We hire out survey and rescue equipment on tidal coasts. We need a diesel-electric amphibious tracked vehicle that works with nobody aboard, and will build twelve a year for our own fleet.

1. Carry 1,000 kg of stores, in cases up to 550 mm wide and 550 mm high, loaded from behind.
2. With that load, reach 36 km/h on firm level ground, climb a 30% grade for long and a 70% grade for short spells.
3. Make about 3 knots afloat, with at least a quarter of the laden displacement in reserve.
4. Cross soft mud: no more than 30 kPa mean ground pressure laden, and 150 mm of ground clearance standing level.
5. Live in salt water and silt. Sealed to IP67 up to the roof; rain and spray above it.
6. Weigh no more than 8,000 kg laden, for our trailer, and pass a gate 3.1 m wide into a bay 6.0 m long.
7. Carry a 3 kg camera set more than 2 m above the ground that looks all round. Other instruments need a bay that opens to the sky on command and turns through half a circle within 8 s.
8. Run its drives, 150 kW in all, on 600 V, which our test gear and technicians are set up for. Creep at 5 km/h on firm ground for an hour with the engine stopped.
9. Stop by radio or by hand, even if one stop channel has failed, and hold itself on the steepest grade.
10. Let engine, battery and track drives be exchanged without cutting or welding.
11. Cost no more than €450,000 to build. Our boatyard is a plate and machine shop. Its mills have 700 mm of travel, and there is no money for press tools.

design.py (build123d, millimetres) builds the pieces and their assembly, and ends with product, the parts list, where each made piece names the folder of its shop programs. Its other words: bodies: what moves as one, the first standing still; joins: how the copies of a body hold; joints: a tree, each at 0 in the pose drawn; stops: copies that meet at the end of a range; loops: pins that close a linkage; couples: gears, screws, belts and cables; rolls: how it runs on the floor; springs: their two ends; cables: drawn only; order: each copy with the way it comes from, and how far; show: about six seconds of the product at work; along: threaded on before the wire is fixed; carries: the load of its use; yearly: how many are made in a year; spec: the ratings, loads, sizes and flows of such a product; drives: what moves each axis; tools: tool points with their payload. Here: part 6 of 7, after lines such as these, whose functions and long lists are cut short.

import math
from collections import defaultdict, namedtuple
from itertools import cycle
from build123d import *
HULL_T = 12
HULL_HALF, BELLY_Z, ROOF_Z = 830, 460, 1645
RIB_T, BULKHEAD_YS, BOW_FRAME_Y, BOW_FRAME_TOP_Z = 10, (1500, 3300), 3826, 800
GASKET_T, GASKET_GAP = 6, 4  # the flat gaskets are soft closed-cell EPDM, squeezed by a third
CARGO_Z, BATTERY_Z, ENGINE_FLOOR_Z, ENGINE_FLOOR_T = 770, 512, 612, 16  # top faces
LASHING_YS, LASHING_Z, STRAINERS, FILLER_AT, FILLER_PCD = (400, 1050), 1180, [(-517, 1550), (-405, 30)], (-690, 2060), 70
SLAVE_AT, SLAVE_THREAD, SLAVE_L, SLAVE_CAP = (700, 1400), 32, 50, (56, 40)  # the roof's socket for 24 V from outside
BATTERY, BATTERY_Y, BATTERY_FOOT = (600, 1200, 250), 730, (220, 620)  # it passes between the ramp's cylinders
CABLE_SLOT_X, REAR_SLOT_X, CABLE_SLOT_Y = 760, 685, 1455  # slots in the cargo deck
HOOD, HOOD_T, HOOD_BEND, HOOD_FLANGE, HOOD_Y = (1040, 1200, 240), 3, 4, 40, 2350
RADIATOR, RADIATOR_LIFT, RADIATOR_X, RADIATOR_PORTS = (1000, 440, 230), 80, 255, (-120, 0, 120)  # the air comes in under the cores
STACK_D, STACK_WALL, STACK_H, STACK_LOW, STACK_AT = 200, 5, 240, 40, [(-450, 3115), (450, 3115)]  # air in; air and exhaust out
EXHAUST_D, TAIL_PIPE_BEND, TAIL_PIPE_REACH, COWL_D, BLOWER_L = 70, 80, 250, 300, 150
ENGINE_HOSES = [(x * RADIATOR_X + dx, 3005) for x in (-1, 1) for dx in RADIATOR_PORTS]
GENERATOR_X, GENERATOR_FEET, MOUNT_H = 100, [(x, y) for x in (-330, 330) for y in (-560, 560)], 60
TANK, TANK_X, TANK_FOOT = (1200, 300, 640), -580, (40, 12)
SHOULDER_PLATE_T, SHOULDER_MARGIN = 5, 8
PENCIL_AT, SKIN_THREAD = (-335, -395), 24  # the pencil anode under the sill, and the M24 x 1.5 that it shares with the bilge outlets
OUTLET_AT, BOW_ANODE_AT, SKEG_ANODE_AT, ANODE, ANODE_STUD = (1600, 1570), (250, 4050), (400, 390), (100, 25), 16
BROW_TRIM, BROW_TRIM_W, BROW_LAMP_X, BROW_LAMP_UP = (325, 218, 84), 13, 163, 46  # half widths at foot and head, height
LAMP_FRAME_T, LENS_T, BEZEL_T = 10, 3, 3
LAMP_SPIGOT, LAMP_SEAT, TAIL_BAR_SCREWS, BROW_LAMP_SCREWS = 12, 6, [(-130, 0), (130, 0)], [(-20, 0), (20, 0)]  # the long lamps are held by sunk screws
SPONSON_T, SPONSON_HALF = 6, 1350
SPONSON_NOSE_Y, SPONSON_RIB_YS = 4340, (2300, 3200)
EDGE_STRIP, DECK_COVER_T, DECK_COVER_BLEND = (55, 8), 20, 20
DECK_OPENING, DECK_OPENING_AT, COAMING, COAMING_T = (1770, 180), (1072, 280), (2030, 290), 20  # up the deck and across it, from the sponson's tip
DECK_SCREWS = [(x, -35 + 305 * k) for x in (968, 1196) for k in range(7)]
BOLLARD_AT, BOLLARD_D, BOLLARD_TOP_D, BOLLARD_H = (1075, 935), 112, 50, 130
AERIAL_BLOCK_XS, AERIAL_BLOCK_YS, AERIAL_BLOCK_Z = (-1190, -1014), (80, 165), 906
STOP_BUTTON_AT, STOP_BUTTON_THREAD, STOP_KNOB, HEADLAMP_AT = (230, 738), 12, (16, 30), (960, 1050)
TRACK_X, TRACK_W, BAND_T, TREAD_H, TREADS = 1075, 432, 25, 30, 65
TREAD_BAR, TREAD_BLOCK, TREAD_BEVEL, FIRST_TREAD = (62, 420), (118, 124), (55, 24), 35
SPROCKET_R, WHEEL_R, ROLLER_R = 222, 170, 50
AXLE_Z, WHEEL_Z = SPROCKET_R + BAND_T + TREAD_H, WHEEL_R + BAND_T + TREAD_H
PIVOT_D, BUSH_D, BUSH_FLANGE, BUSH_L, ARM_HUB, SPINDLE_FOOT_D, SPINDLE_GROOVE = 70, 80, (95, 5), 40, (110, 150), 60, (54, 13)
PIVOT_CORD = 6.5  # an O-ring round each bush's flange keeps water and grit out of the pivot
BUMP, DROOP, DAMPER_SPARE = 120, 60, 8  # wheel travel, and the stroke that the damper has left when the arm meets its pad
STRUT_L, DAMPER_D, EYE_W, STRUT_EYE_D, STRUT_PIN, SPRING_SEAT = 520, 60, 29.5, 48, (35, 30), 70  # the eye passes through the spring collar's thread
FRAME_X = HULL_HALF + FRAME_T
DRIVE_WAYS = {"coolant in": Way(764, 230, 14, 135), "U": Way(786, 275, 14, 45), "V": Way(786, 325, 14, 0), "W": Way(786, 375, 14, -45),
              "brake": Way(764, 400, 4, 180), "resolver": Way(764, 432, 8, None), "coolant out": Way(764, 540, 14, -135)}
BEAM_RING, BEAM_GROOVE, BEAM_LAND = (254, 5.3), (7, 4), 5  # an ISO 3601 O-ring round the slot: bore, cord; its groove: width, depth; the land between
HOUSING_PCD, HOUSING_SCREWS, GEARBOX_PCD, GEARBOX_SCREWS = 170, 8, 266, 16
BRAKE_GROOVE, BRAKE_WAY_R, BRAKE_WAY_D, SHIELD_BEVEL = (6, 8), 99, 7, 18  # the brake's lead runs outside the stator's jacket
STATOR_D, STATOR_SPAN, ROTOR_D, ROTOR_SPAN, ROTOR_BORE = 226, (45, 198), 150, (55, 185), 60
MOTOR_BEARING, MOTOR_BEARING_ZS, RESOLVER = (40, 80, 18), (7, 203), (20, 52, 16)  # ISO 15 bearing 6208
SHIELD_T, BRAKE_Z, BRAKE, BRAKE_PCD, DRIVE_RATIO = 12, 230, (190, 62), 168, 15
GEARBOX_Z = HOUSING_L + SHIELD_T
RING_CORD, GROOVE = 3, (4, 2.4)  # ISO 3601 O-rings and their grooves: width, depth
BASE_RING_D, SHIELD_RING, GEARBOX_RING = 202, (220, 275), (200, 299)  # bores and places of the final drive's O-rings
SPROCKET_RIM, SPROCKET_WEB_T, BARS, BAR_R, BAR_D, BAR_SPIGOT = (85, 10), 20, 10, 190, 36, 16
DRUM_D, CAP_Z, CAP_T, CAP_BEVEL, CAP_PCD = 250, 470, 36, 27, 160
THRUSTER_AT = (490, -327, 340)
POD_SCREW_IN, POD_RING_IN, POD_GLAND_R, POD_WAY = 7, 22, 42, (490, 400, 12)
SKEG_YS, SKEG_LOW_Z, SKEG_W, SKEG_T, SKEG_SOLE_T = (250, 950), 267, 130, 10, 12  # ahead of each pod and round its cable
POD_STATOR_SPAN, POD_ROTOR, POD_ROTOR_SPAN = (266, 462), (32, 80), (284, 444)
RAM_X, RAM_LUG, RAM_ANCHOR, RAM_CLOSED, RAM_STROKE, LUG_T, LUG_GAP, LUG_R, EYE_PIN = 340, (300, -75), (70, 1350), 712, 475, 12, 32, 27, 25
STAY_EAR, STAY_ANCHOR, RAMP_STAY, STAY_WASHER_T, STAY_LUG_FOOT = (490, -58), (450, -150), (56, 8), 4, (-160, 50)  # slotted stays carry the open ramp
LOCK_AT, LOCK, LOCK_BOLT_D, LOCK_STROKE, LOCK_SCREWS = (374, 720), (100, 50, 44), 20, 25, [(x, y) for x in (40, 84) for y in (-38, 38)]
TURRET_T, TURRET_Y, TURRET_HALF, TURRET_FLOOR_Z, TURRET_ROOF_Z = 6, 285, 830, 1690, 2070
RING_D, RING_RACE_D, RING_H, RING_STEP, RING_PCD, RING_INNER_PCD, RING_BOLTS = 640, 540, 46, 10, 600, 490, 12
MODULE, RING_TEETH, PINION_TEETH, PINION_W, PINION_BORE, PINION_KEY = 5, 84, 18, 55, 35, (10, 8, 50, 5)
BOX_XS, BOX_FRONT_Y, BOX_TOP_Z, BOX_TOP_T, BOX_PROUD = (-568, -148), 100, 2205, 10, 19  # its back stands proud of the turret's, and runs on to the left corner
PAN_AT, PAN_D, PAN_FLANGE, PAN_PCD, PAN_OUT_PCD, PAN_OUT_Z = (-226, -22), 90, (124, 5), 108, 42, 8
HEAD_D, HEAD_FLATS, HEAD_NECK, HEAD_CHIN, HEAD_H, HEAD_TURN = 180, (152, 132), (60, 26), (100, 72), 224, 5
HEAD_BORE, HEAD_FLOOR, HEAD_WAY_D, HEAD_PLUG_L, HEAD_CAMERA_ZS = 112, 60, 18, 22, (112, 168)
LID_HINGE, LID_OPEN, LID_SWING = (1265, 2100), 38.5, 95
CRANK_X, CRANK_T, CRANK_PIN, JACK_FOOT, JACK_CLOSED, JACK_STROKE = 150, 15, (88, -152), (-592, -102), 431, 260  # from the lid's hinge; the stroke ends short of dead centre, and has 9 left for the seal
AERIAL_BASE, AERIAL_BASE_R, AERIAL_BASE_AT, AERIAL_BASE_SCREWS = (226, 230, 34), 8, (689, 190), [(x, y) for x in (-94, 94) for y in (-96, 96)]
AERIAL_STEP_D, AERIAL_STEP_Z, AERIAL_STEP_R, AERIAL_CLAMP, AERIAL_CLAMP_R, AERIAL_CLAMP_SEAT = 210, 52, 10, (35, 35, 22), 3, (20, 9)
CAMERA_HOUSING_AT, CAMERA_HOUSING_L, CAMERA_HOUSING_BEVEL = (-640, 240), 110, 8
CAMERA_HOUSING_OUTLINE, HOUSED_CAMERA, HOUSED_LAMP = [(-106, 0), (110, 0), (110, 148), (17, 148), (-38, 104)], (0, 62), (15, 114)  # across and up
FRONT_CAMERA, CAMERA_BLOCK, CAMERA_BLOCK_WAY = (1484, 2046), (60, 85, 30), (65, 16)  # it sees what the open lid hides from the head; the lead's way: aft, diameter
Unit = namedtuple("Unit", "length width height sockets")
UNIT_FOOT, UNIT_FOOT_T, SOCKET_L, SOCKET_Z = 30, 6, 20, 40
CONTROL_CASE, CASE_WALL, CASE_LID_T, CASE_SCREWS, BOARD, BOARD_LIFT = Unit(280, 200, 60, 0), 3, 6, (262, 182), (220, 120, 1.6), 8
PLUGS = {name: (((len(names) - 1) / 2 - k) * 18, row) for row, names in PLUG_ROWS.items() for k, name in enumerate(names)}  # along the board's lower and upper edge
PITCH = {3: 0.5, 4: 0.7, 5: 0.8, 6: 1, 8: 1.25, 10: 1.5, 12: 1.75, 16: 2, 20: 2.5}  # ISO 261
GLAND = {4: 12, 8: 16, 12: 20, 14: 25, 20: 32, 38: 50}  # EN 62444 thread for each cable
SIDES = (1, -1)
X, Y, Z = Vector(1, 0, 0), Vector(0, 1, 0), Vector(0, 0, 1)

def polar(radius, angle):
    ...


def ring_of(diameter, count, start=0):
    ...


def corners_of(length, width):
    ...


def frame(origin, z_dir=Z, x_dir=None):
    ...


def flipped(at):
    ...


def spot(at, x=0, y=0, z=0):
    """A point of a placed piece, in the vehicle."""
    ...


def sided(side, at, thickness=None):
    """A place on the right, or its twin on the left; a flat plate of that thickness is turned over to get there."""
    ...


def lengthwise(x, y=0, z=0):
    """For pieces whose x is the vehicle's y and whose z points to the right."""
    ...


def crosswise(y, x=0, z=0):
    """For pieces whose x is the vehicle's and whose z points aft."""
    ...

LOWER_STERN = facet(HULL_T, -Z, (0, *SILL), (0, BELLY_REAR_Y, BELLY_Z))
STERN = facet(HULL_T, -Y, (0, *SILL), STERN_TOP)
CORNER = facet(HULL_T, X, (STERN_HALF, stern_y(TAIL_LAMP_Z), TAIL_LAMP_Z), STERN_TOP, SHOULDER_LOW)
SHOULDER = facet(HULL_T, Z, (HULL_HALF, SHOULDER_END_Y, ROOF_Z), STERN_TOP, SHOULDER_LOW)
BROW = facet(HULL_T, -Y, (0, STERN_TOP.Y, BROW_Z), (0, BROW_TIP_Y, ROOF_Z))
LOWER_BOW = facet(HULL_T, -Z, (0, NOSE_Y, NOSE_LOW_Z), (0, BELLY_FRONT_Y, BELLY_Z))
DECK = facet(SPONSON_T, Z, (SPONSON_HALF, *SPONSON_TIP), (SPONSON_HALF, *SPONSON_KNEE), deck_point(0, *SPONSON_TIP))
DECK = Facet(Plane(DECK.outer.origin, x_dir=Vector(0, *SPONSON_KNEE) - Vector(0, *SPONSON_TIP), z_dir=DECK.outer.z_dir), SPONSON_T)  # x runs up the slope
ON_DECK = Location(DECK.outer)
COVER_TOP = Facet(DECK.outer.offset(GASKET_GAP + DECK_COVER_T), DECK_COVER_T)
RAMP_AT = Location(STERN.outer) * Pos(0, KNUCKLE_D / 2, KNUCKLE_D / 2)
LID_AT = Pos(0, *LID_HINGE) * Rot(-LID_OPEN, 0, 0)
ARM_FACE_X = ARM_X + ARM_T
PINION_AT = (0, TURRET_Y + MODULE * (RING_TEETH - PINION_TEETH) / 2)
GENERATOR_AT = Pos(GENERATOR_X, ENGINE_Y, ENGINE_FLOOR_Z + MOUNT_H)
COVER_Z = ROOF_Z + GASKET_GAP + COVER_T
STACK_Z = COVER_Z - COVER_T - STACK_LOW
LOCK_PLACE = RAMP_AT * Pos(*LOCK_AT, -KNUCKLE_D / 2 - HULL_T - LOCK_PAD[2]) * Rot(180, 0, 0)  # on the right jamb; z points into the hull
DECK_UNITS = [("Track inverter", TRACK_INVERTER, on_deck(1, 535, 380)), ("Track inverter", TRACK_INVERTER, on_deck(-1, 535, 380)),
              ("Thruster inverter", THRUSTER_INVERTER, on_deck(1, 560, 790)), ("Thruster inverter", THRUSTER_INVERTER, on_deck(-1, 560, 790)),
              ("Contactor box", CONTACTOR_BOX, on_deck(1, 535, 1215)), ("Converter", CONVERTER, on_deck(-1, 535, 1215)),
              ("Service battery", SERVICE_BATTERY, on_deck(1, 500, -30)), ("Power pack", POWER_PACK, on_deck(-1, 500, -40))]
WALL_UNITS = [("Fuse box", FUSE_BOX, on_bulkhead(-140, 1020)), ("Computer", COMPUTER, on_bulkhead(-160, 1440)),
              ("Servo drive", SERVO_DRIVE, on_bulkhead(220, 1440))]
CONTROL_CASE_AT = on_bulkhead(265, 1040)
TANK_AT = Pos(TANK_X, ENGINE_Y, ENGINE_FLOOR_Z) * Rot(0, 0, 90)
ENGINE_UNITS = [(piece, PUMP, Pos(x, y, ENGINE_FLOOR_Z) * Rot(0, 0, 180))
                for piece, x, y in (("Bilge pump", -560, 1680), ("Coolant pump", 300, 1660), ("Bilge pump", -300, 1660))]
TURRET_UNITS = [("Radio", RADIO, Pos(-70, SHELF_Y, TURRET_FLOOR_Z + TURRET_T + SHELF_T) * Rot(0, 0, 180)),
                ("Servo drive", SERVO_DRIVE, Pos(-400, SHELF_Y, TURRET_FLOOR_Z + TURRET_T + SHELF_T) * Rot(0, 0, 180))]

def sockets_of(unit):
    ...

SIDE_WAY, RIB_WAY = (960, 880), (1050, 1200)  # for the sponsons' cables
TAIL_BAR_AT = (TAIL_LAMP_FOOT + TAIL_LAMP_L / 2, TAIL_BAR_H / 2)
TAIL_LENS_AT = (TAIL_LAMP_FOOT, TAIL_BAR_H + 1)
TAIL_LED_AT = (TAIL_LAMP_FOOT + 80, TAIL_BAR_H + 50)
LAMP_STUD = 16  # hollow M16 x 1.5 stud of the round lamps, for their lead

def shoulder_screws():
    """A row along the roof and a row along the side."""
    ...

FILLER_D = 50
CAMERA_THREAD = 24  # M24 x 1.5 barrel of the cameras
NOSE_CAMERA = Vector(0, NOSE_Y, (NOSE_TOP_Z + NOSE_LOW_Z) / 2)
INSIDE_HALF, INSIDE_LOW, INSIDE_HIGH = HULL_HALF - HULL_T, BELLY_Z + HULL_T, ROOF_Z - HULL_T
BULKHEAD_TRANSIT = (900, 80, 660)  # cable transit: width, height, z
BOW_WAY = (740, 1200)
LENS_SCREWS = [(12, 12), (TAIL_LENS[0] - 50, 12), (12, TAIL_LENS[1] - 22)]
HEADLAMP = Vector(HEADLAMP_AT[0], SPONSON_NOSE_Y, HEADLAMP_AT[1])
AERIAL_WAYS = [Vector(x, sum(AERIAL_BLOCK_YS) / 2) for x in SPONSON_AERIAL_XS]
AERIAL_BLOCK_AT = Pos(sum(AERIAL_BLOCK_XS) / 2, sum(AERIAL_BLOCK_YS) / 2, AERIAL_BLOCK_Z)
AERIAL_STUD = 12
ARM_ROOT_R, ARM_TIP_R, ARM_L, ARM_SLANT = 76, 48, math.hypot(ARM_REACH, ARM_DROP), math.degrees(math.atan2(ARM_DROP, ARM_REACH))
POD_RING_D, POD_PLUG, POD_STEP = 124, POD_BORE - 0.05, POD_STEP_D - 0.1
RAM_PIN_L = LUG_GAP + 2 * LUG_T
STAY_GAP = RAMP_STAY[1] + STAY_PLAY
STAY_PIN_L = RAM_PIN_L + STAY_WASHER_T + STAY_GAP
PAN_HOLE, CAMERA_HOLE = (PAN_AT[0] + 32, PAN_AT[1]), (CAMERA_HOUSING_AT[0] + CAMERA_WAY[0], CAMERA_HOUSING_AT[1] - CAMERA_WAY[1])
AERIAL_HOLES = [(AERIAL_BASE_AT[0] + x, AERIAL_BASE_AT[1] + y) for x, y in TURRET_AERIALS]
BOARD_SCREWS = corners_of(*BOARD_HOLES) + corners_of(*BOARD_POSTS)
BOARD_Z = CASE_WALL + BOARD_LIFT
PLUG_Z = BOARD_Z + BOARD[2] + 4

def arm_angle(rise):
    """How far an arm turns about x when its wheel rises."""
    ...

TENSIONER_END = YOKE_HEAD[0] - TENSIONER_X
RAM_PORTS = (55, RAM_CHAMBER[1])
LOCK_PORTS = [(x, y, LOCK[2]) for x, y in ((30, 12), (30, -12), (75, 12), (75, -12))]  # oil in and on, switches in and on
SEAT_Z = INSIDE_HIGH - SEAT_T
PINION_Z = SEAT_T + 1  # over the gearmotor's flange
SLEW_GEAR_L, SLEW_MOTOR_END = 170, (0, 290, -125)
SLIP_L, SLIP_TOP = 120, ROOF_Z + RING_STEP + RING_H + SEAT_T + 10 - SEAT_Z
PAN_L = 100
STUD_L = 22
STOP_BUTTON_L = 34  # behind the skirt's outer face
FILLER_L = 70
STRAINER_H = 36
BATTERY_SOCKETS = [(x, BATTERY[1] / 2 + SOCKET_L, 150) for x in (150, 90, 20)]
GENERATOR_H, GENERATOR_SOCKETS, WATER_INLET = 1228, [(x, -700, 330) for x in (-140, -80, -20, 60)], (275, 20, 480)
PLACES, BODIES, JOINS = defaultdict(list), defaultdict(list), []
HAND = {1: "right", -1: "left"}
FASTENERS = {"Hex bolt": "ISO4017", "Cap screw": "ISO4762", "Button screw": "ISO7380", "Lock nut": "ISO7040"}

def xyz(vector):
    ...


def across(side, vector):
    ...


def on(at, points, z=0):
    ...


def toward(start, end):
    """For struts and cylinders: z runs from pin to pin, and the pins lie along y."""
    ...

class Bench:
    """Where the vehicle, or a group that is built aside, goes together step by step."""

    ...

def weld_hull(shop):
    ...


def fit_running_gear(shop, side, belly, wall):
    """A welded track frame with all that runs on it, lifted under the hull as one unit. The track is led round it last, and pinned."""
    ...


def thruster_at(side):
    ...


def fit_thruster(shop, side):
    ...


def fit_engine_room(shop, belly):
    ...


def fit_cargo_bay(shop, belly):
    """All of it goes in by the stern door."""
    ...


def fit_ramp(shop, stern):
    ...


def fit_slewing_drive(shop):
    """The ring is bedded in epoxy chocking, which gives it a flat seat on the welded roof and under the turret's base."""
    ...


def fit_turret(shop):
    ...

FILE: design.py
def fit_outside(shop):
    """Lamps, anodes, covers and aerials."""
    shop.fit("Camera", frame(NOSE_CAMERA, Y))
    shop.fit("Pencil anode", frame(LOWER_STERN.under(*PENCIL_AT), LOWER_STERN.outer.z_dir))
    shop.fit("Slave socket", Pos(*SLAVE_AT, ROOF_Z))
    shop.fit("Stop button", STOP_BUTTON_PLACE)
    shop.screw("Stop button nut", [flipped(STOP_BUTTON_PLACE * Pos(0, 0, -SPONSON_T))], -X * 250, Z * 600)
    for side in SIDES:
        aft, over = -Y * 400, across(side, DECK.outer.z_dir * 60)
        shop.fit("Bilge outlet", sided(side, OUTLET_PLACE))
        shop.fit("Hull anode", sided(side, frame(LOWER_BOW.under(*BOW_ANODE_AT), LOWER_BOW.outer.z_dir)))
        for way in SIDES:
            shop.fit("Hull anode", frame((side * THRUSTER_AT[0] + way * SKEG_W / 2, *SKEG_ANODE_AT), way * X), way * X * 40, -Z * 600)
        shop.fit("Shoulder plate", sided(side, Location(SHOULDER.outer), SHOULDER_PLATE_T), across(side, SHOULDER.outer.z_dir * 400))
        shop.screw("Button screw M8x16", [sided(side, at) for at in on(Location(SHOULDER.outer), [(p.X, p.Y) for p in shoulder_screws()], SHOULDER_PLATE_T)])
        for piece, at in zip((f"{HAND[side].title()} tail lamp bar", "Tail led", "Brow lamp", "Headlamp"), LAMP_PLACES):
            shop.fit(piece, sided(side, at))
        for lamp, screws in zip(LAMP_PLACES[::2], (TAIL_BAR_SCREWS, BROW_LAMP_SCREWS)):
            shop.screw("Button screw M5x16", [sided(side, at) for at in on(lamp, screws, LAMP_SEAT)])
        shop.fit("Tail lamp lens", sided(side, TAIL_LENS_PLACE * Pos(0, 0, LAMP_FRAME_T), LENS_T), aft)
        shop.fit("Tail lamp bezel", sided(side, TAIL_LENS_PLACE * Pos(0, 0, LAMP_FRAME_T + LENS_T), BEZEL_T), aft)
        shop.screw("Button screw M5x12", [sided(side, at) for at in on(TAIL_LENS_PLACE, LENS_SCREWS, LAMP_FRAME_T + LENS_T + BEZEL_T)])

        shop.fit("Sponson spacer", sided(side, ON_DECK, GASKET_GAP), over, side * X * 600)
        shop.fit("Sponson gasket", sided(side, ON_DECK * Pos(DECK_OPENING_AT), GASKET_T), over, side * X * 600, glue=f"Sponson deck-{SIDES.index(side) + 1}")
        lid = Bench(f"{HAND[side]} sponson cover")
        cover = lid.fit(f"{HAND[side].title()} sponson cover", sided(side, ON_DECK * Pos(0, 0, GASKET_GAP)))
        lid.fit("Bollard", sided(side, frame(COVER_TOP.under(*BOLLARD_AT), Z, (DECK.outer.z_dir.X, DECK.outer.z_dir.Y))), weld=cover)
        if side < 0:
            lid.fit("Aerial block", AERIAL_BLOCK_AT, weld=cover)
            for piece, way in zip(("Stop link aerial", "Data aerial"), AERIAL_WAYS):
                lid.fit(piece, Pos(way.X, way.Y, AERIAL_BLOCK_Z))
        shop.take(lid, over, side * X * 600)
        shop.screw("Button screw M10x50", [sided(side, at) for at in on(ON_DECK, DECK.plan(DECK_SCREWS), GASKET_GAP + DECK_COVER_T)])


def ram_pins(side):
    return Vector(side * RAM_X, *RAM_ANCHOR), spot(RAMP_AT, side * RAM_X, *RAM_LUG)


def stay_pins(side):
    return spot(RAMP_AT, side * STAY_X, *STAY_ANCHOR), spot(RAMP_AT, side * STAY_X, *STAY_EAR)


RAM_LUG_XS = (RAM_X - LUG_GAP / 2 - LUG_T, RAM_X + LUG_GAP / 2)
STAY_X = RAM_X + RAM_PIN_L / 2 + STAY_WASHER_T
STAY_LUG_XS = (STAY_X + STAY_GAP + 2 * STAY_WASHER_T, STAY_X + STAY_PIN_L - LUG_T)
UNLOCKED = {f"{HAND[side]} ramp lock": LOCK_STROKE for side in SIDES}
EYE_X = ARM_FACE_X + 15
BUMP_FACE = (Rot(ARM_SLANT + arm_angle(BUMP), 0, 0) * Pos(0, -ARM_L, 0)
             * Rot(math.degrees(math.asin((ARM_ROOT_R - ARM_TIP_R) / ARM_L)), 0, 0) * Pos(0, 0, ARM_TIP_R))  # the arm's upper edge at full bump
BAR_PHASE = math.degrees(FIRST_TREAD / (SPROCKET_R + BAND_T / 2)) - 90 - 180 / BARS  # the bars lie midway between the track's lugs
RING_TOP_Z, SLIP_AT, SLEW_AT = ROOF_Z + RING_STEP + RING_H, Pos(0, TURRET_Y, SEAT_Z), Pos(*PINION_AT, SEAT_Z)
JACK_PINS = Vector(CRANK_X, *LID_HINGE) + Vector(0, *JACK_FOOT), spot(LID_AT, CRANK_X, *CRANK_PIN)
PAN_PLACE = Pos(*PAN_AT, BOX_TOP_Z)
HEAD_AT = PAN_PLACE * Pos(0, 0, PAN_OUT_Z) * Rot(0, 0, HEAD_TURN)
CAMERA_HOUSING_PLACE, AERIAL_BASE_PLACE = crosswise(CAMERA_HOUSING_AT[1], CAMERA_HOUSING_AT[0], TURRET_ROOF_Z), Pos(*AERIAL_BASE_AT, TURRET_ROOF_Z)
TAIL_LENS_PLACE = Location(CORNER.outer) * Pos(TAIL_LENS_AT)

LAMP_PLACES = [*on(Location(CORNER.outer), (TAIL_BAR_AT, TAIL_LED_AT)), Location(BROW.outer) * Pos(BROW_LAMP_X, BROW_LAMP_UP), frame(HEADLAMP, Y)]
OUTLET_PLACE, STOP_BUTTON_PLACE = lengthwise(HULL_HALF, *OUTLET_AT), lengthwise(SPONSON_HALF, *STOP_BUTTON_AT)

VEHICLE = Bench("vehicle")
BELLY_PLATE, SIDE_PLATES, STERN_PLATE = weld_hull(VEHICLE)
for hand in SIDES:
    fit_running_gear(VEHICLE, hand, BELLY_PLATE, SIDE_PLATES[hand])
    fit_thruster(VEHICLE, hand)
fit_cargo_bay(VEHICLE, BELLY_PLATE)
fit_engine_room(VEHICLE, BELLY_PLATE)
fit_outside(VEHICLE)
fit_slewing_drive(VEHICLE)
fit_ramp(VEHICLE, STERN_PLATE)
SENSOR_BODY = fit_turret(VEHICLE)


# ---------------------------------------------------------------- Cables and hoses, all

CABLES = []
HIGH, LOW, DATA, HOSE = "orange rubber", "black rubber", "grey plastic", "blue rubber"
BEND_DIAMETERS = 3.3
LANES = {side: zip(cycle(range(430, 611, 30)), cycle(range(575, 701, 25))) for side in SIDES}  # (x, z) through the frames, beside the battery
FRONT_LANES, TRANSIT_Z = cycle(range(1400, 1471, 14)), BULKHEAD_TRANSIT[2]
WALL_Y, CLEAR_OF_WALL = BULKHEAD_YS[0], BULKHEAD_YS[0] - 160
FUSES = ["left fans", "servo drive", "board", "generator", "right fans", "service battery", "converter", "computer", "slip ring", "cargo bilge pump", "blower", "power pack",
         "coolant pump", "engine bilge pump"]
INVERTER_SOCKETS = ["CAN", "coolant in", "U", "V", "W", "resolver", "plus", "minus", "coolant on"]
BRAKE_LEAD = [(BRAKE[0] / 2, BRAKE_Z + 12), (BRAKE_WAY_R, BRAKE_Z + 6), (BRAKE_WAY_R, 209), (107.3, 199), (107.3, 37.5), (HOUSING_PCD / 2, 31.5)]  # (radius, z) in the drive


def cable(d, finish, *corners):
    """The corners are rounded; they lie on the hull, or on the body that was last named among them."""
    body, points = "hull", []
    for corner in corners:
        if isinstance(corner, str):
            body = corner
        else:
            points.append((body, Vector(corner)))
    ways = [(q - p).normalized() for (_, p), (_, q) in zip(points, points[1:])]
    through = [(*points[0], ways[0])]
    for (body, p), a, b in zip(points[1:], ways, ways[1:]):
        cut = max(BEND_DIAMETERS * d * (a - b).length / (a + b).length, 3)
        through += [(body, p - a * cut, a), (body, p + b * cut, b)]
    through.append((*points[-1], ways[-1]))
    CABLES.append({"d": d, "finish": finish, "through": [[body, xyz(p), xyz(way)] for body, p, way in through]})


def lines_through(y):
    """Where each line crosses a bulkhead, and its diameter."""
    runs = [(Vector(p[1]), Vector(q[1]), line["d"]) for line in CABLES for p, q in zip(line["through"], line["through"][1:])]
    return [(p + (q - p) * ((y - p.Y) / (q.Y - p.Y)), d) for p, q, d in runs if (p.Y - y) * (q.Y - y) < 0]


def socket(units, piece, k, lead=45, copy=0):
    """The face of a box's k-th socket, and a point in front of it."""
    _, unit, at = [entry for entry in units if entry[0] == piece][copy]
    x, y, z = sockets_of(unit)[k]
    return [spot(at, x, y, z), spot(at, x, y + lead, z)]


def plug(name, lead=85):
    """A plug on the control board's edge, and a point outside the case."""
    x, row = PLUGS[name]
    return [spot(CONTROL_CASE_AT, x, row * (BOARD[1] / 2 + reach), PLUG_Z) for reach in (0, lead)]


def fuse(name, lead=60):
    return socket(WALL_UNITS, "Fuse box", FUSES.index(name), lead)


def deck_socket(piece, k, copy=0):
    """Sockets count from aft; the lead ends over the slot in the deck."""
    _, unit, at = [entry for entry in DECK_UNITS if entry[0] == piece][copy]
    face, _ = socket(DECK_UNITS, piece, k if at.position.X < 0 else unit.sockets - 1 - k, copy=copy)
    return [face, Vector(math.copysign(REAR_SLOT_X if at.position.Y < 0 else CABLE_SLOT_X, face.X), face.Y, face.Z)]


def off_wall(lead, y=CLEAR_OF_WALL):
    return [*lead, Vector(lead[-1].X, y, lead[-1].Z)]


def down_wall(lead):
    """On down to the slot in the deck."""
    face, out = lead
    slot = Vector(face.X, WALL_Y - SOCKET_Z, CARGO_Z)
    return [face, slot] if abs(face.Y - slot.Y) < 1 else [face, out, slot + Z * 60, slot]


def transit(x, y=WALL_Y + 60, rise=0):
    """From the engine room through the bulkhead."""
    return [Vector(x, y, TRANSIT_Z + rise), Vector(x, WALL_Y - 70, TRANSIT_Z + rise)]


def under_deck(d, finish, start, end):
    """From one terminal down under the cargo deck, along a lane, and up to the other. Both lists lead away from their terminals."""
    leads = [list(start), list(end)]
    sides = [int(math.copysign(1, lead[-1].X)) for lead in leads if lead[-1].Y < 1200 or abs(lead[-1].X) > 700]
    (x, z), y, one_side = next(LANES[sides[0] if sides else 1]), next(FRONT_LANES), len(sides) == 2 and sides[0] == sides[1]
    x, z = [min(lane, start - 2.1 * BEND_DIAMETERS * d) for lane, start in ((x, REAR_SLOT_X), (z, CARGO_Z + SOCKET_Z))]
    for lead in leads:
        last, side = lead[-1], math.copysign(1, lead[-1].X)
        if not BATTERY_Z < last.Z < CARGO_Z:  # straight down from the deck, or up from the belly
            lead[-1:] = [last] * (last.Z > CARGO_Z) + [Vector(last.X, last.Y, z)]
        if last.Y < 1200:
            lead += [Vector(side * x, last.Y, z)] + [Vector(side * x, y, z)] * (not one_side)
        elif abs(last.X) > 700 and last.Y < 1340 and not one_side:
            lead.append(Vector(side * 450, y, z))
    cable(d, finish, *leads[0], *leads[1][::-1])


def out_of_drive(side, name):
    """From a terminal in the final drive, through the bracket, up to its gland in the belly."""
    x, y, _, angle = DRIVE_WAYS[name]
    start = BRAKE_LEAD if name == "brake" else [(22, -RESOLVER[2])] if angle is None else [(HOUSING_PCD / 2, STATOR_SPAN[0])]
    points = [Vector(FRAME_X + z, 0, AXLE_Z) + Vector(0, *polar(radius, -90 if angle is None else angle)) for radius, z in start]
    last = points[-1]
    return [across(side, Vector(p)) for p in (*points, (x, last.Y, last.Z), (x, y, last.Z), (x, y, INSIDE_LOW))]


def lay_drive_cables():
    battery, generator = [spot(Pos(0, BATTERY_Y, BATTERY_Z), *p) for p in BATTERY_SOCKETS], [spot(GENERATOR_AT, *p) for p in GENERATOR_SOCKETS]
    from_generator, contactors = [[p, p - Y * 100, *transit(p.X, p.Y - 100)] for p in generator], lambda k: deck_socket("Contactor box", k)
    for pole in range(2):
        face, slot = contactors(10 + pole)
        cable(20, HIGH, battery[pole], battery[pole] + Y * (80 + 30 * pole), (slot.X, slot.Y, battery[pole].Z), slot, face)
        under_deck(16, HIGH, from_generator[pole], contactors(9 - pole))
    under_deck(12, HIGH, contactors(6), deck_socket("Converter", 2))
    under_deck(8, LOW, from_generator[3], down_wall(fuse("generator")))
    under_deck(6, DATA, from_generator[2], down_wall(plug("generator")))
    under_deck(6, DATA, [battery[2], battery[2] + Y * 40], down_wall(plug("battery")))
    under_deck(8, DATA, contactors(7), down_wall(plug("contactors")))
    for copy, side in enumerate(SIDES):
        inverter = lambda name: deck_socket("Track inverter", INVERTER_SOCKETS.index(name), copy)
        for pole, name in enumerate(("minus", "plus")):
            under_deck(14, HIGH, contactors(3 * copy + 1 + pole), inverter(name))
        under_deck(12, HIGH, contactors(3 * copy), deck_socket("Thruster inverter", 3, copy))
        for name, finish in (("coolant in", HOSE), ("U", HIGH), ("V", HIGH), ("W", HIGH), ("resolver", DATA)):
            *lead, gland = out_of_drive(side, name)
            cable(DRIVE_WAYS[name].cable, finish, *lead, gland + Z * 100, *inverter(name)[::-1])
        under_deck(DRIVE_WAYS["brake"].cable, LOW, out_of_drive(side, "brake"), down_wall(plug(f"{HAND[side]} brake")))
        under_deck(6, DATA, inverter("CAN"), down_wall(plug(f"{HAND[side]} track")))
        under_deck(6, DATA, deck_socket("Thruster inverter", 2, copy), down_wall(plug(f"{HAND[side]} thruster")))
        stator, (face, slot) = spot(thruster_at(side), POD_GLAND_R, 0, POD_STATOR_SPAN[1]), deck_socket("Thruster inverter", 1, copy)
        cable(14, HOSE, *inverter("coolant on"), *deck_socket("Thruster inverter", 0, copy)[::-1])
        cable(POD_WAY[2], HIGH, stator, *[(stator.X, POD_WAY[1], z) for z in (stator.Z, 545)], (slot.X, slot.Y, 545), slot, face)


def lay_supply_cables():
    under_deck(24, LOW, deck_socket("Converter", 1), down_wall(fuse("converter")))
    under_deck(24, LOW, deck_socket("Service battery", 1), down_wall(fuse("service battery")))
    face, out = deck_socket("Service battery", 0)
    cable(18, LOW, face, out, *[(x, y, 1450) for x, y in ((out.X, out.Y), SLAVE_AT)], (*SLAVE_AT, ROOF_Z - SLAVE_L))
    under_deck(18, LOW, deck_socket("Power pack", 6), down_wall(fuse("power pack")))
    under_deck(6, DATA, deck_socket("Power pack", 5), down_wall(plug("ramp valve")))
    under_deck(6, DATA, deck_socket("Converter", 0), down_wall(plug("converter")))
    under_deck(6, LOW, socket(ENGINE_UNITS, "Coolant pump", 1, 190), down_wall(fuse("coolant pump")))
    under_deck(6, LOW, socket(ENGINE_UNITS, "Bilge pump", 1, 190, 1), down_wall(fuse("cargo bilge pump")))
    face, out = socket(ENGINE_UNITS, "Bilge pump", 1, 30)
    under_deck(6, LOW, [face, out, out + Z * 80, Vector(-425, out.Y, out.Z + 80), *transit(-425, out.Y)], down_wall(fuse("engine bilge pump")))
    computer, servo = lambda k, lead=50: socket(WALL_UNITS, "Computer", k, lead), lambda k, lead=65: socket(WALL_UNITS, "Servo drive", k, lead)
    for d, finish, start, end in ((8, LOW, fuse("board"), plug("supply")), (16, LOW, fuse("servo drive", 80), servo(3)), (6, LOW, fuse("computer"), computer(2)),
                                  (6, DATA, computer(0, 90), plug("computer", 100)), (6, DATA, servo(2, 80), plug("servo drive", 90))):
        cable(d, finish, *off_wall(start), *off_wall(end)[::-1])
    slip_ring, slew_motor, high = spot(SLIP_AT, z=-SLIP_L), spot(SLEW_AT, *SLEW_MOTOR_END), SEAT_Z - SLIP_L - 50
    for d, finish, lead, dy in ((10, LOW, fuse("slip ring"), 20), (6, DATA, computer(3), 0), (6, DATA, plug("turret drive"), -20)):
        end, x = slip_ring + Y * dy, dy - 150
        cable(d, finish, *off_wall(lead), (lead[-1].X, CLEAR_OF_WALL, high), (x, 1000, high), (x, end.Y, high), (end.X, end.Y, high), end)
    for k, d, finish, end in ((0, 18, LOW, slew_motor + X * 12), (1, 6, DATA, slew_motor - X * 18)):
        lead = off_wall(servo(k))
        cable(d, finish, *lead, (lead[-1].X, CLEAR_OF_WALL, end.Z), end + Y * 150, end)


def lay_lamp_cables():
    """Along the hull's sides and through the sponsons."""
    stud = lambda at, side, lead: [across(side, spot(at, z=-STUD_L - reach)) for reach in (0, lead)]
    (bar, stop_lamp, brow_lamp, headlamp), (y, z) = LAMP_PLACES, SIDE_WAY
    side_way = lambda side, dy, dz: [Vector(side * x, y + dy, z + dz) for x in (760 - 3 * dy - 3 * dz, 930)]
    for side in SIDES:
        cable(5, LOW, *off_wall(plug(f"{HAND[side]} tail lamps"), 1320), (side * 770, 1320, 1290), (side * 740, -100, 1290), *stud(bar, side, 40)[::-1])
        cable(5, LOW, *stud(bar, side, 70), *stud(stop_lamp, side, 40)[::-1])
        end, _ = stud(brow_lamp, side, 0)
        cable(5, LOW, *stud(stop_lamp, side, 70), (side * 400, -600, 1580), end + Vector(0, 120, -20), end + Vector(0, 6, -4))
        cable(5, LOW, *off_wall(plug(f"{HAND[side]} headlamp"), 1300), (side * 745, 1300, 1200), *side_way(side, 0, 5),
              *[(side * RIB_WAY[0], rib_y, RIB_WAY[1]) for rib_y in (SPONSON_RIB_YS[0] - 150, SPONSON_RIB_YS[1] + 100)], *stud(headlamp, side, 200)[::-1])
    button = spot(STOP_BUTTON_PLACE, z=-STOP_BUTTON_L)
    cable(6, DATA, *off_wall(plug("stop button"), 1280), (775, 1280, 1170), *side_way(1, 0, -5), button - X * 150, button)
    for k, way in enumerate(AERIAL_WAYS):
        lead = off_wall(socket(WALL_UNITS, "Computer", 4 + k, 60 + 15 * k), 1340)
        cable(5, LOW, *lead, (-740, 1340, lead[-1].Z), *side_way(-1, 8 * k - 4, -4), (way.X, way.Y + 200, 700), (way.X, way.Y, 700), (way.X, way.Y, AERIAL_BLOCK_Z - 16))


def lay_engine_room_lines():
    """The pump sends coolant through the right inverters, both track motors, the left inverters and the left radiator; the diesel's own pump serves the right radiator.
    Under the engine cover each line has a dry-break coupling or a plug, reached through the bow hatch, so that the cover lifts off with its radiators."""
    def port(side, k, z):
        x, y = ENGINE_HOSES[k + 3 * (side > 0)]
        level = COVER_Z + RADIATOR_LIFT + SOCKET_Z
        return [Vector(x, HOOD_Y + RADIATOR[0] / 2 + SOCKET_L, level), Vector(x, y, level), Vector(x, y, z)]

    aft = lambda side, k, x, z: [*port(side, k, z), Vector(x, WALL_Y + 60, z), *transit(x, rise=15)]
    under_deck(14, HOSE, deck_socket("Thruster inverter", 4), socket(ENGINE_UNITS, "Coolant pump", 2, 160))
    under_deck(14, HOSE, *[out_of_drive(side, "coolant out") for side in SIDES])
    under_deck(14, HOSE, deck_socket("Thruster inverter", 4, 1), aft(-1, 0, -215, 1540))
    suction, inlet = socket(ENGINE_UNITS, "Coolant pump", 0, 55), spot(GENERATOR_AT, *WATER_INLET)
    cable(14, HOSE, *port(-1, 2, 1540), (suction[1].X, suction[1].Y, 1540), *suction[::-1])
    cable(38, HOSE, *port(1, 0, GENERATOR_AT.position.Z + 730))
    cable(38, HOSE, *port(1, 2, 1490), (inlet.X, inlet.Y, 1490), inlet)
    for side in SIDES:
        under_deck(12, LOW, aft(side, 1, side * 120, 1575), down_wall(fuse(f"{HAND[side]} fans")))
    motor = Vector(*STACK_AT[0], STACK_Z - BLOWER_L)
    under_deck(10, LOW, [motor, motor - Z * 50, Vector(-385, WALL_Y + 60, motor.Z - 50), *transit(-385, rise=15)], down_wall(fuse("blower")))
    (face, out), engine = socket([("Fuel tank", Unit(*TANK, 1), TANK_AT)], "Fuel tank", 0), spot(GENERATOR_AT, -220, 0, 330)
    cable(8, LOW, face, out, out + Z * 680, (engine.X - 130, out.Y, out.Z + 680), engine - X * 130, engine)
    cable(FILLER_D, LOW, (*FILLER_AT, ROOF_Z - FILLER_L), (*FILLER_AT, ENGINE_FLOOR_Z + TANK[2] + 40))
    strainers = [Vector(*p, INSIDE_LOW + STRAINER_H) for p in STRAINERS]
    cable(16, LOW, *socket(ENGINE_UNITS, "Bilge pump", 0, 75), strainers[0])  # clear of the floor's edge
    cable(16, LOW, *socket(ENGINE_UNITS, "Bilge pump", 2, 150, 1), (strainers[1].X, 1340, 590), (*STRAINERS[1], 590), strainers[1])
    for side, (face, out) in ((-1, socket(ENGINE_UNITS, "Bilge pump", 2, 60)), (1, socket(ENGINE_UNITS, "Bilge pump", 0, 55, 1))):
        outlet = [across(side, spot(OUTLET_PLACE, z=z)) for z in (-140, -30)]
        cable(16, LOW, face, out, (out.X, out.Y, 1400), *outlet)
    lens, (face, out) = NOSE_CAMERA - Y * 45, socket(WALL_UNITS, "Computer", 1, 80)
    cable(6, DATA, lens, lens - Y * 200, *[(BOW_WAY[0], y, BOW_WAY[1]) for y in (3450, 1700)], (430, WALL_Y + 30, 900), *transit(410, WALL_Y + 30, 20),
          *[(face.X, y, z) for y, z in ((1435, 700), (1435, 820), (1395, 900), (1395, 1160))], out, face)


def lay_ramp_hoses():
    for copy, side in enumerate(SIDES):
        at = toward(*ram_pins(side))
        for k, z in enumerate(RAM_PORTS):
            face, out = socket(DECK_UNITS, "Power pack", 2 * copy + 1 - k)
            cable(10, LOW, face, out, (out.X, out.Y, 1480), (side * RAM_X, out.Y, 1480), f"{HAND[side]} ramp cylinder", *[spot(at, 90, 0, 280)] * k, spot(at, 90, 0, z), spot(at, 40, 0, z))


def lay_lock_lines():
    """Oil goes to the left lock and on over the doorway to the right one; the switches' lead goes the other way."""
    def port(side, k, lead):
        x, y, z = LOCK_PORTS[k]
        return [across(side, spot(LOCK_PLACE, x, y, z + reach)) for reach in (0, lead)]

    def lintel(side, k, lead):
        points = port(side, k, lead)
        return [*points, points[-1] + STERN.outer.y_dir * 100]

    (face, out), switches = socket(DECK_UNITS, "Power pack", 4), off_wall(plug("ramp switches"))
    cable(8, LOW, face, out, (out.X, out.Y, 1400), *port(-1, 0, 200)[::-1])
    cable(8, LOW, *lintel(-1, 1, 40), *lintel(1, 1, 40)[::-1])
    cable(6, DATA, *switches, (switches[-1].X, CLEAR_OF_WALL, 1560), (450, 1100, 1560), (450, -200, 1560), *port(1, 2, 150)[::-1])
    cable(6, DATA, *lintel(1, 3, 60), *lintel(-1, 3, 60)[::-1])


def lay_turret_cables():
    def lead(piece, k, z):
        face, out = socket(TURRET_UNITS, piece, k, 40)
        return ["turret", face, out, Vector(out.X, out.Y - 120, z), Vector(out.X, 520, z)]

    dog = spot(SLIP_AT, z=SLIP_TOP)
    for d, finish, start, end in ((8, LOW, lead("Servo drive", 0, 1820), dog), (6, DATA, lead("Radio", 3, 1820), dog + X * 9),
                                  (6, DATA, lead("Servo drive", 4, 1820), dog - X * 9)):
        cable(d, finish, *start, (end.X, end.Y, 1820), end)
    cable(6, DATA, "turret", *socket(TURRET_UNITS, "Radio", 8, 90), *socket(TURRET_UNITS, "Servo drive", 1, 90)[::-1])
    (face, out), (front, height) = socket(TURRET_UNITS, "Radio", 9, 40), FRONT_CAMERA
    way_y = front - CAMERA_BLOCK_WAY[0]
    cable(5, DATA, "turret", face, out, (out.X, out.Y, 1850), (out.X, 1100, 1850), (0, way_y, 1850), (0, way_y, height), (0, front - 45, height))
    for k, (x, y) in enumerate(AERIAL_HOLES):
        cable(5, LOW, *lead("Radio", 2 - k, 1870 + 10 * k), (x, y, 1870 + 10 * k), (x, y, TURRET_ROOF_Z + AERIAL_STEP_Z - 16))
    for k, at in enumerate(on(CAMERA_HOUSING_PLACE, (HOUSED_CAMERA, HOUSED_LAMP), CAMERA_HOUSING_L - STUD_L)):
        x, y, end = CAMERA_HOLE[0] + 8 * k - 4, CAMERA_HOLE[1], at.position
        cable(5, DATA, *lead("Radio", 7 - k, 1870 + 10 * k), (x, y, 1870 + 10 * k), (x, y, end.Z), (end.X, end.Y + 20, end.Z), end)
    cable(6, LOW, *lead("Servo drive", 2, 1950), (*PAN_HOLE, 1950), (*PAN_HOLE, BOX_TOP_Z - PAN_L))
    for k, z in enumerate(HEAD_CAMERA_ZS):
        dx = 4 - 8 * k
        cable(5, DATA, *lead("Radio", 4 + k, 1980), (PAN_AT[0] + dx, PAN_AT[1], 1980), spot(PAN_PLACE, dx, 0, -PAN_L), "sensor head", spot(HEAD_AT, dx, 0, z), spot(HEAD_AT, 0, HEAD_FLATS[1] / 2 - 45, z))
    at = toward(*JACK_PINS)
    cable(6, LOW, *lead("Servo drive", 3, 1970), (CRANK_X + 46, 520, 1970), "lid actuator", spot(at, 0, -46, -30), spot(at, 0, -46, 26))


lay_drive_cables()
lay_supply_cables()
lay_lamp_cables()
lay_engine_room_lines()
lay_ramp_hoses()
lay_lock_lines()
lay_turret_cables()


# ---------------------------------------------------------------- Pieces

BLACK, PALE, BRIGHT = "#1e1e1e paint", "#c9c9c9 paint", "aluminium"
PLATE, BAR, STEEL = "aluminium 5052-H32", "aluminium 6061-T6", "structural steel S355"
MADE = [
    (PLATE, BLACK, "Belly plate, Lower stern plate, Lower bow plate, Side plate, Corner plate, Stern plate, Nose plate, Glacis plate, Roof plate, Shoulder facet, Brow plate, "
                   "Cargo frame, Engine frame, Engine floor, Cargo bulkhead, Bow bulkhead, Bow frame, Cargo deck, Cargo panel, Turret seat, Cylinder hanger, Stern post cap, Tow eye, "
                   "Pylon back, Pylon inner wall, Pylon outer wall, Pylon sole, Engine cover, Radiator hood, Sponson floor, Sponson rear rib, Sponson front rib, "
                   "Sponson undercut, Sponson nose, Sponson top, Sponson front, Sponson deck, Right skirt, Left skirt, Coaming, Edge strip, Right sponson cover, "
                   "Left sponson cover, Ramp plate, Ramp rim, Ramp panel, Ramp tread, Ramp rib, Turret base, Turret neck, Turret floor, Turret tail, Turret chin, Turret back, "
                   "Turret brow, Turret bilge, Turret side, Turret corner, Left turret corner, Turret cheek, Turret roof, Actuator post, Box side, Box back, Box step, Box front, Box top, Roof lug, "
                   "Turret shelf, Engine spacer, Sponson spacer, Lift lug, Lid plate, Lid lug, Lid crank, Cargo guard, Skeg side, Skeg sole, Bow hatch, Bow spacer, "
                   "Stay lug, Lock pad, Ramp stop"),
    (PLATE, PALE, "Shoulder plate, Brow trim, Tail lamp frame, Tail lamp bezel, Camera cover, Sensor wing, Duct grille, Duct guard, Guard rib, Duct vane, Thruster stay, Thruster neck, Thruster foot"),
    (BAR, BLACK, "Battery rail, Bolt pad, Stern post, Stack, Bollard, Aerial clamp, Lid front bar, Lid side bar, Lid corner bar, Lid end bar, Drum cap, Wheel cap, Motor shield"),
    (BAR, PALE, "Hull knuckle, Ramp knuckle, Aerial block, Aerial base, Camera housing, Camera block, Sensor body, Sensor cap, Duct, Pod tail, Pod tube, Pod nose"),
    (STEEL, BLACK, "Frame side plate, Bracket wrap, Bracket back, Beam sole, Beam end, Beam web, Beam flange, Right seal flange, Left seal flange, Pivot pin, Strut boss, Roller pin, Road arm, Arm hub, Lever pin, "
                   "Wheel hub, Wheel disc, Return roller, Idler yoke, Idler guide, Outrigger plate, Outrigger top, Bump bracket, "
                   "Sprocket outer web, Sprocket inner web, Sprocket rim, Sprocket bar, Handle"),
    ("ductile iron", BLACK, "Motor housing"),
    (STEEL, PALE, "Bracket cheek, Drive cover"),
    (STEEL, "steel", "Idler spacer"),
    (STEEL, "zinc steel", "Pivot washer, Spindle washer, Pin washer, Pinion washer"),
    ("steel DC01", BLACK, "Wheel dish"),
    ("alloy steel 42CrMo4", "steel", "Spindle, Idler axle, Motor shaft, Slew pinion"),
    ("stainless steel 316", "stainless steel", "Propeller shaft, Hinge pin, Cylinder pin, Stay pin, Ramp stay, Idler sleeve, Propeller"),
    ("spring steel", BLACK, "Road spring"),
    ("phosphor bronze", "bronze", "Arm bush"),
    ("acrylic", "#b4b4bc plastic", "Tail lamp lens"),
    ("rubber NR", "black rubber", "Tyre"),
    ("foam", "black rubber", "Ramp gasket, Bow gasket, Engine gasket, Sponson gasket"),  # closed-cell EPDM
    ("FR4", "green plastic", "Control board")]


def thread(size, z0, z1, male=True, pitch=None, at=(0, 0)):
    return {"male": male, "d": size, "pitch": pitch or PITCH[size], "from": [*at, z0], "to": [*at, z1]}


def tapped_ring(size, diameter, count, start, z0, z1):
    return [thread(size, z0, z1, False, at=p) for p in ring_of(diameter, count, start)]


def bought(name, finish, material, *parts):
    """Each part is (piece, grams) or (piece, grams, threads)."""
    return {piece: {"bought": name, "finish": finish, "material": material, "grams": grams, **({"threads": rest[0]} if rest else {})} for piece, grams, *rest in parts}


ON_STUD, ON_AERIAL = [thread(LAMP_STUD, 0, -STUD_L, pitch=1.5)], [thread(AERIAL_STUD, 0, -16)]
GREY, WHITE = "grey paint", "white plastic"
BOUGHT = [
    bought("rubber track 432 x 147 x 65, steel cord, with steel-cored drive lugs and a pinned joint", "#3a3a3a rubber", "rubber", ("Track", 290000)),
    bought("single-row tapered roller bearing 30210 J2, 50 x 90 x 21.75", "steel", "steel", ("Wheel bearing cup", 178), ("Wheel bearing cone", 362)),
    bought("rotary shaft seal 70 x 90 x 10, type A, nbr", "black rubber", "rubber NBR", ("Wheel seal", 45)),
    bought("rotary shaft seal 25 x 40 x 7, type A, nbr", "black rubber", "rubber NBR", ("Pod seal", 8)),
    *[bought(f"O-ring {bore} x {RING_CORD}, nbr", "black rubber", "rubber NBR", (f"{name} o ring", round(bore / 35)))
      for name, bore in (("Pod", POD_RING_D), ("Base", BASE_RING_D), ("Shield", SHIELD_RING[0]), ("Gearbox", GEARBOX_RING[0]))],
    bought(f"O-ring {BUSH_FLANGE[0]} x {PIVOT_CORD}, nbr", "black rubber", "rubber NBR", ("Pivot o ring", 13)),
    bought(f"O-ring {BEAM_RING[0]} x {BEAM_RING[1]}, nbr", "black rubber", "rubber NBR", ("Beam o ring", 22)),
    bought("bonded seal M10, 10.7 x 16 x 1.5, nitrile", "stainless steel", "stainless steel", ("Bonded seal", 1)),
    bought("shim ring DIN988 22 x 30", "steel", "steel", ("Wheel shim", 3)),
    bought("shim ring DIN988 50 x 62", "steel", "steel", ("Idler shim", 8)),
    bought("grease nipple M6, DIN 71412 A, straight", "zinc steel", "steel", ("Grease nipple", 3.1, [thread(6, -5.5, 0)])),
    bought("ball bearing 6208-2Z, 40 x 80 x 18", "steel", "steel", ("Motor bearing outer ring", 250), ("Motor bearing inner ring", 120)),
    bought("ball bearing 6205-2RS, 25 x 52 x 15", "steel", "steel", ("Bearing 6205 outer ring", 88), ("Bearing 6205 inner ring", 42)),
    bought("coil-over shock absorber 520 mm, 60 mm threaded body, eyes for 35 mm pins", GREY, "steel",
           ("Damper body", 3400, [thread(DAMPER_D, 44, 120, pitch=2)]), ("Damper rod", 2300)),
    bought("spring collar M60 x 2 for a coil-over shock absorber", "zinc steel", "steel", ("Spring collar", 690, [thread(DAMPER_D, 0, -16, False, 2)])),
    bought("hex flange bolt M20 x 25, class 8.8, zinc plated, DIN 6921", "zinc steel", "steel", ("Flange bolt", 165, [thread(20, 0, -25)])),
    bought("shoulder screw ISO7379 16 x 16, M12, stainless", "stainless steel", "stainless steel", ("Lid screw", 77, [thread(12, 0, -18)])),
    bought("grease cylinder track adjuster 50/36 x 80, 700 bar, an actuator locked by its check valve", GREY, "steel",
           ("Tensioner barrel", 3200), ("Tensioner ram", 1400, [thread(16, TENSIONER_END, TENSIONER_END - 26, False)])),
    bought("frameless permanent-magnet motor 226 mm, 600 V 60 kW, 175 N m rated, 500 N m peak, 6200 rpm, with cooling jacket", "copper", "steel",
           ("Track motor stator", 22000), ("Track motor rotor", 13500)),
    bought("frameless permanent-magnet motor 130 mm, 600 V 15 kW, 65 N m rated, 110 N m peak, 3300 rpm at most", "copper", "steel",
           ("Thruster motor stator", 10500), ("Thruster motor rotor", 4900)),
    bought("frameless resolver size 21, 20 x 52 x 16", "steel", "steel", ("Resolver stator", 125), ("Resolver rotor", 65)),
    bought("spring-applied multi-disc brake 24 V 60 W, 400 N m", GREY, "steel", ("Brake body", 10200), ("Brake disc", 1500)),
    bought("planetary wheel gearbox 15:1, 8000 N m, with its own main bearings and face seal", BLACK, "steel",
           ("Gearbox spindle", 31000, tapped_ring(12, GEARBOX_PCD, GEARBOX_SCREWS, 22.5, GEARBOX_Z, GEARBOX_Z + 23)),
           ("Gearbox hub", 40000, tapped_ring(10, CAP_PCD, 4, 45, CAP_Z, CAP_Z - 22)), ("Gearbox sun", 3400)),
    bought("dowel pin ISO8734 20 x 45, h6", "steel", "steel", ("Drive dowel", 110)),
    bought("dowel pin ISO8734 12 x 40, h6, stainless", "stainless steel", "stainless steel", ("Ring dowel", 35)),
    bought("rubber bump stop 90 x 36 x 20, NR 70 Shore", "black rubber", "rubber NR", ("Bump pad", 74)),
    bought("hollow rubber seal profile 10 x 6, EPDM, joined to a ring", "black rubber", "rubber EPDM", ("Lid gasket", 90)),
    bought("spring-shot hydraulic locking cylinder 32 x 25, 20 mm bolt, with shut and locked switches 24 V", GREY, "steel", ("Ramp lock body", 1550), ("Ramp lock bolt", 230)),
    bought("parallel key DIN6885 A 10 x 8 x 50", "steel", "steel", ("Pinion key", 30)),
    bought("parallel key DIN6885 A 6 x 6 x 40, stainless", "stainless steel", "stainless steel", ("Propeller key", 11)),
    bought("marine hydraulic cylinder, bore 50, stainless rod 30, stroke 475, 25 mm eyes, 180 bar", GREY, "steel", ("Ramp cylinder barrel", 5846), ("Ramp cylinder rod", 4359)),
    bought(f"self-locking linear actuator 24 V 5 A, 2500 N, {JACK_STROKE} mm stroke, 25 mm/s, with encoder and limit switches", "aluminium", "aluminium",
           ("Lid actuator housing", 2300), ("Lid actuator rod", 700)),
    bought("sealed ball slewing ring 640 mm with internal gear, module 5, 84 teeth", "steel", "steel",
           ("Slewing ring outer", 31500, tapped_ring(12, RING_PCD, RING_BOLTS, 15, 0, 30)),
           ("Slewing ring inner", 33000, tapped_ring(12, RING_INNER_PCD, RING_BOLTS, 15, RING_STEP + RING_H, RING_STEP + RING_H - 30))),
    bought("right-angle servo gearmotor 24 V 1 kW, bevel and planetary 128:1, 340 N m, 23 rpm, with brake and absolute encoder", GREY, "steel",
           ("Slew gearmotor case", 15500), ("Slew gearmotor shaft", 1300, [thread(10, PINION_Z + PINION_W - 0.5, PINION_Z + PINION_W - 24.5, False)])),
    bought("slip ring 24 V 30 A with four signal rings and gigabit Ethernet, 80 mm", "aluminium", "aluminium", ("Slip ring stator", 1100), ("Slip ring rotor", 700)),
    bought("hollow-shaft strain wave servo actuator 24 V 50 W, 100:1, 20 N m, with absolute encoder", GREY, "aluminium",
           ("Pan actuator case", 1700), ("Pan actuator output", 500, tapped_ring(6, PAN_OUT_PCD, 4, 45, PAN_OUT_Z, PAN_OUT_Z - 16))),
    bought("water-cooled diesel generator set 600 V DC 110 kW, four cylinders, with starter-generator, water pump, air filter and lagged silencer", GREY, "steel", ("Generator set", 480000)),
    bought("rubber buffer mount 100 x 60 M16, two studs", "black rubber", "rubber", ("Engine mount", 900, [thread(16, 0, -ENGINE_FLOOR_T), thread(16, MOUNT_H, MOUNT_H + 35)])),
    bought("lithium-ion battery 600 V 40 kWh, IP67, with protection, thermistors and fuse", GREY, "aluminium", ("Battery", 300000)),
    bought("aluminium diesel tank 220 l with baffles and lift pump, filled", BRIGHT, "aluminium", ("Fuel tank", 210000)),
    bought("radiator 1000 x 440 with two fans 24 V 500 W, header tank and 1 bar filler cap", BLACK, "aluminium", ("Radiator", 27000)),
    bought("deck filler for 50 mm diesel hose, with vented cap and gasket", "stainless steel", "stainless steel", ("Deck filler", 600)),
    bought("rain cowl for 200 mm pipe, with band clip", "stainless steel", "stainless steel", ("Stack cowl", 1500)),
    bought("engine room blower 24 V 300 W, 1500 m3/h, for 200 mm pipe, with band clip", "black plastic", "PA6", ("Blower", 2900)),
    bought("exhaust tail pipe for 70 mm pipe, with rain collar and band clip", "stainless steel", "stainless steel", ("Tail pipe", 2300)),
    bought("modular cable transit 900 x 80, gas-tight and watertight", "black rubber", "rubber EPDM", ("Cable transit", 1500)),
    bought("aluminium-indium pencil anode with plug M24 x 1.5", BRIGHT, "aluminium", ("Pencil anode", 115, [thread(SKIN_THREAD, 0, -HULL_T, pitch=1.5)])),
    bought("aluminium-indium disc anode 100 x 25 with stud M16 x 1.5", BRIGHT, "aluminium", ("Hull anode", 480, [thread(ANODE_STUD, 0, -SKEG_T, pitch=1.5)])),
    bought("die-cast enclosure 280 x 200 x 66, IP67, with lid seal and two cable entry frames", GREY, "aluminium",
           ("Control case", 1500, [*[thread(3, BOARD_Z, CASE_WALL, False, at=p) for p in BOARD_SCREWS],
                                   *[thread(5, CONTROL_CASE.height, CONTROL_CASE.height - 14, False, at=p) for p in corners_of(*CASE_SCREWS)]])),
    bought("lid with seal for a die-cast enclosure 280 x 200", GREY, "aluminium", ("Control cover", 550)),
    bought("bilge strainer for 16 mm hose, with check valve", "stainless steel", "stainless steel", ("Bilge strainer", 140)),
    bought("coolant pump 24 V 150 W", GREY, "aluminium", ("Coolant pump", 2600)),
    bought("self-priming bilge pump 24 V 120 W with automatic water sensing", GREY, "aluminium", ("Bilge pump", 2400)),
    bought("liquid-cooled traction inverter 600 V, 150 A rated, 330 A peak, with resolver input and safe torque off", BRIGHT, "aluminium", ("Track inverter", 16000)),
    bought("liquid-cooled motor inverter 600 V, 30 A rated, 60 A peak, sensorless, with safe torque off", BRIGHT, "aluminium", ("Thruster inverter", 6500)),
    bought("contactor box 600 V 800 A with fuses, precharge and insulation monitor", BRIGHT, "aluminium", ("Contactor box", 15000)),

    bought("DC converter 600 V to 28 V, 4 kW", BRIGHT, "aluminium", ("Converter", 11000)),
    bought("sealed lead battery 24 V 45 Ah with terminal fuses", "black plastic", "PP", ("Service battery", 27000)),
    bought("two-pole slave socket 24 V 125 A with screw cap, IP68, M32 x 1.5", "black plastic", "PA6", ("Slave socket", 220, [thread(SLAVE_THREAD, 0, -STUD_L, pitch=1.5)])),
    bought("fuse box 24 V 200 A with main switch, 14 ways", "black plastic", "PA6", ("Fuse box", 4200)),
    bought("rugged computer 24 V 90 W with inertial unit, data radio and stop receiver", BRIGHT, "aluminium", ("Computer", 4500)),
    bought("two-channel servo drive 24 V, 50 A rated, 100 A peak, with brake output and safe torque off", BRIGHT, "aluminium", ("Servo drive", 1800)),
    bought("radio, satellite receiver and Ethernet switch 24 V 40 W", BRIGHT, "aluminium", ("Radio", 2800)),
    bought("hydraulic power pack 24 V 1.5 kW, 12 l/min, 60 bar, with ramp and lock valves and load-holding valves", GREY, "steel", ("Power pack", 17000)),
    bought("dipole aerial 2.4 GHz, 720 mm", PALE, "PA6", ("Data aerial", 620, ON_AERIAL)),
    bought("dipole aerial 868 MHz, 570 mm", PALE, "PA6", ("Stop link aerial", 240, ON_AERIAL)),
    bought("whip aerial VHF, 840 mm", PALE, "steel", ("Long aerial", 260, ON_AERIAL)),
    bought("whip aerial UHF, 485 mm", PALE, "steel", ("Short aerial", 110, ON_AERIAL)),
    bought("satellite navigation aerial with whip", PALE, "PA6", ("Satellite aerial", 450, ON_AERIAL)),
    bought("LED light bar 24 V 12 W, right", WHITE, "PC", ("Right tail lamp bar", 300)),
    bought("LED light bar 24 V 12 W, left", WHITE, "PC", ("Left tail lamp bar", 300)),
    bought("LED stop lamp 24 V 3 W", WHITE, "PC", ("Tail led", 35, ON_STUD)),
    bought("LED marker lamp 24 V 2 W", WHITE, "PC", ("Brow lamp", 45)),
    bought("LED headlamp 24 V 30 W", WHITE, "aluminium", ("Headlamp", 750, ON_STUD)),
    bought("sealed infrared LED illuminator 24 V 4 W", "black plastic", "aluminium", ("Infrared lamp", 55, ON_STUD)),
    bought("Ethernet reversing camera 24 V 4 W", "black plastic", "aluminium", ("Rear camera", 380, ON_STUD)),
    bought("Ethernet barrel camera 24 V 3 W, M24, 60 degree lens", "black plastic", "aluminium", ("Camera", 110, [thread(CAMERA_THREAD, 0, -16, pitch=1.5)])),
    bought("skin fitting M24 for 16 mm hose, with check valve", "black plastic", "PA6", ("Bilge outlet", 25, [thread(SKIN_THREAD, 0, -30, pitch=1.5)])),
    bought("sealed latching stop button IP68 for a 12 mm hole, 16 mm knob, pull release, 2 NC", "black plastic", "PA6", ("Stop button", 18, [thread(STOP_BUTTON_THREAD, 0, -14, pitch=0.75)])),
    bought("ring nut M12 x 0.75", "black plastic", "PA6", ("Stop button nut", 1, [thread(STOP_BUTTON_THREAD, 0, 5, False, 0.75)])),
    *[bought(f"polyamide cable gland M{size} x 1.5, IP68, for {cable} mm cable", "black plastic", "PA6", (f"Cable gland M{size}", size * size // 30, [thread(size, 0, -8, pitch=1.5)]))
      for cable, size in GLAND.items()],
    {"Set screw": {"bought": "ISO4026 M12x20"}, "Dome nut": {"bought": "DIN1587 M12", "finish": "stainless steel"},
     "Propeller washer": {"bought": "ISO7089 M16", "finish": "stainless steel"}, "Stay washer": {"bought": "ISO7089 M24", "finish": "stainless steel"}},
    {piece: {"bought": piece.replace(kind, norm), "finish": "stainless steel" if kind == "Button screw" else "zinc steel"}
     for piece in PLACES for kind, norm in FASTENERS.items() if piece.startswith(kind)}]

PIECES = {piece: {"folder": piece.lower().replace(" ", "_"), "material": material, "finish": finish} for material, finish, pieces in MADE for piece in pieces.split(", ")}
PIECES.update(entry for table in BOUGHT for entry in table.items())
PIECES["Track"]["flexible"] = True


def placed(piece, shape):
    return [at * shape for at in PLACES[piece]]
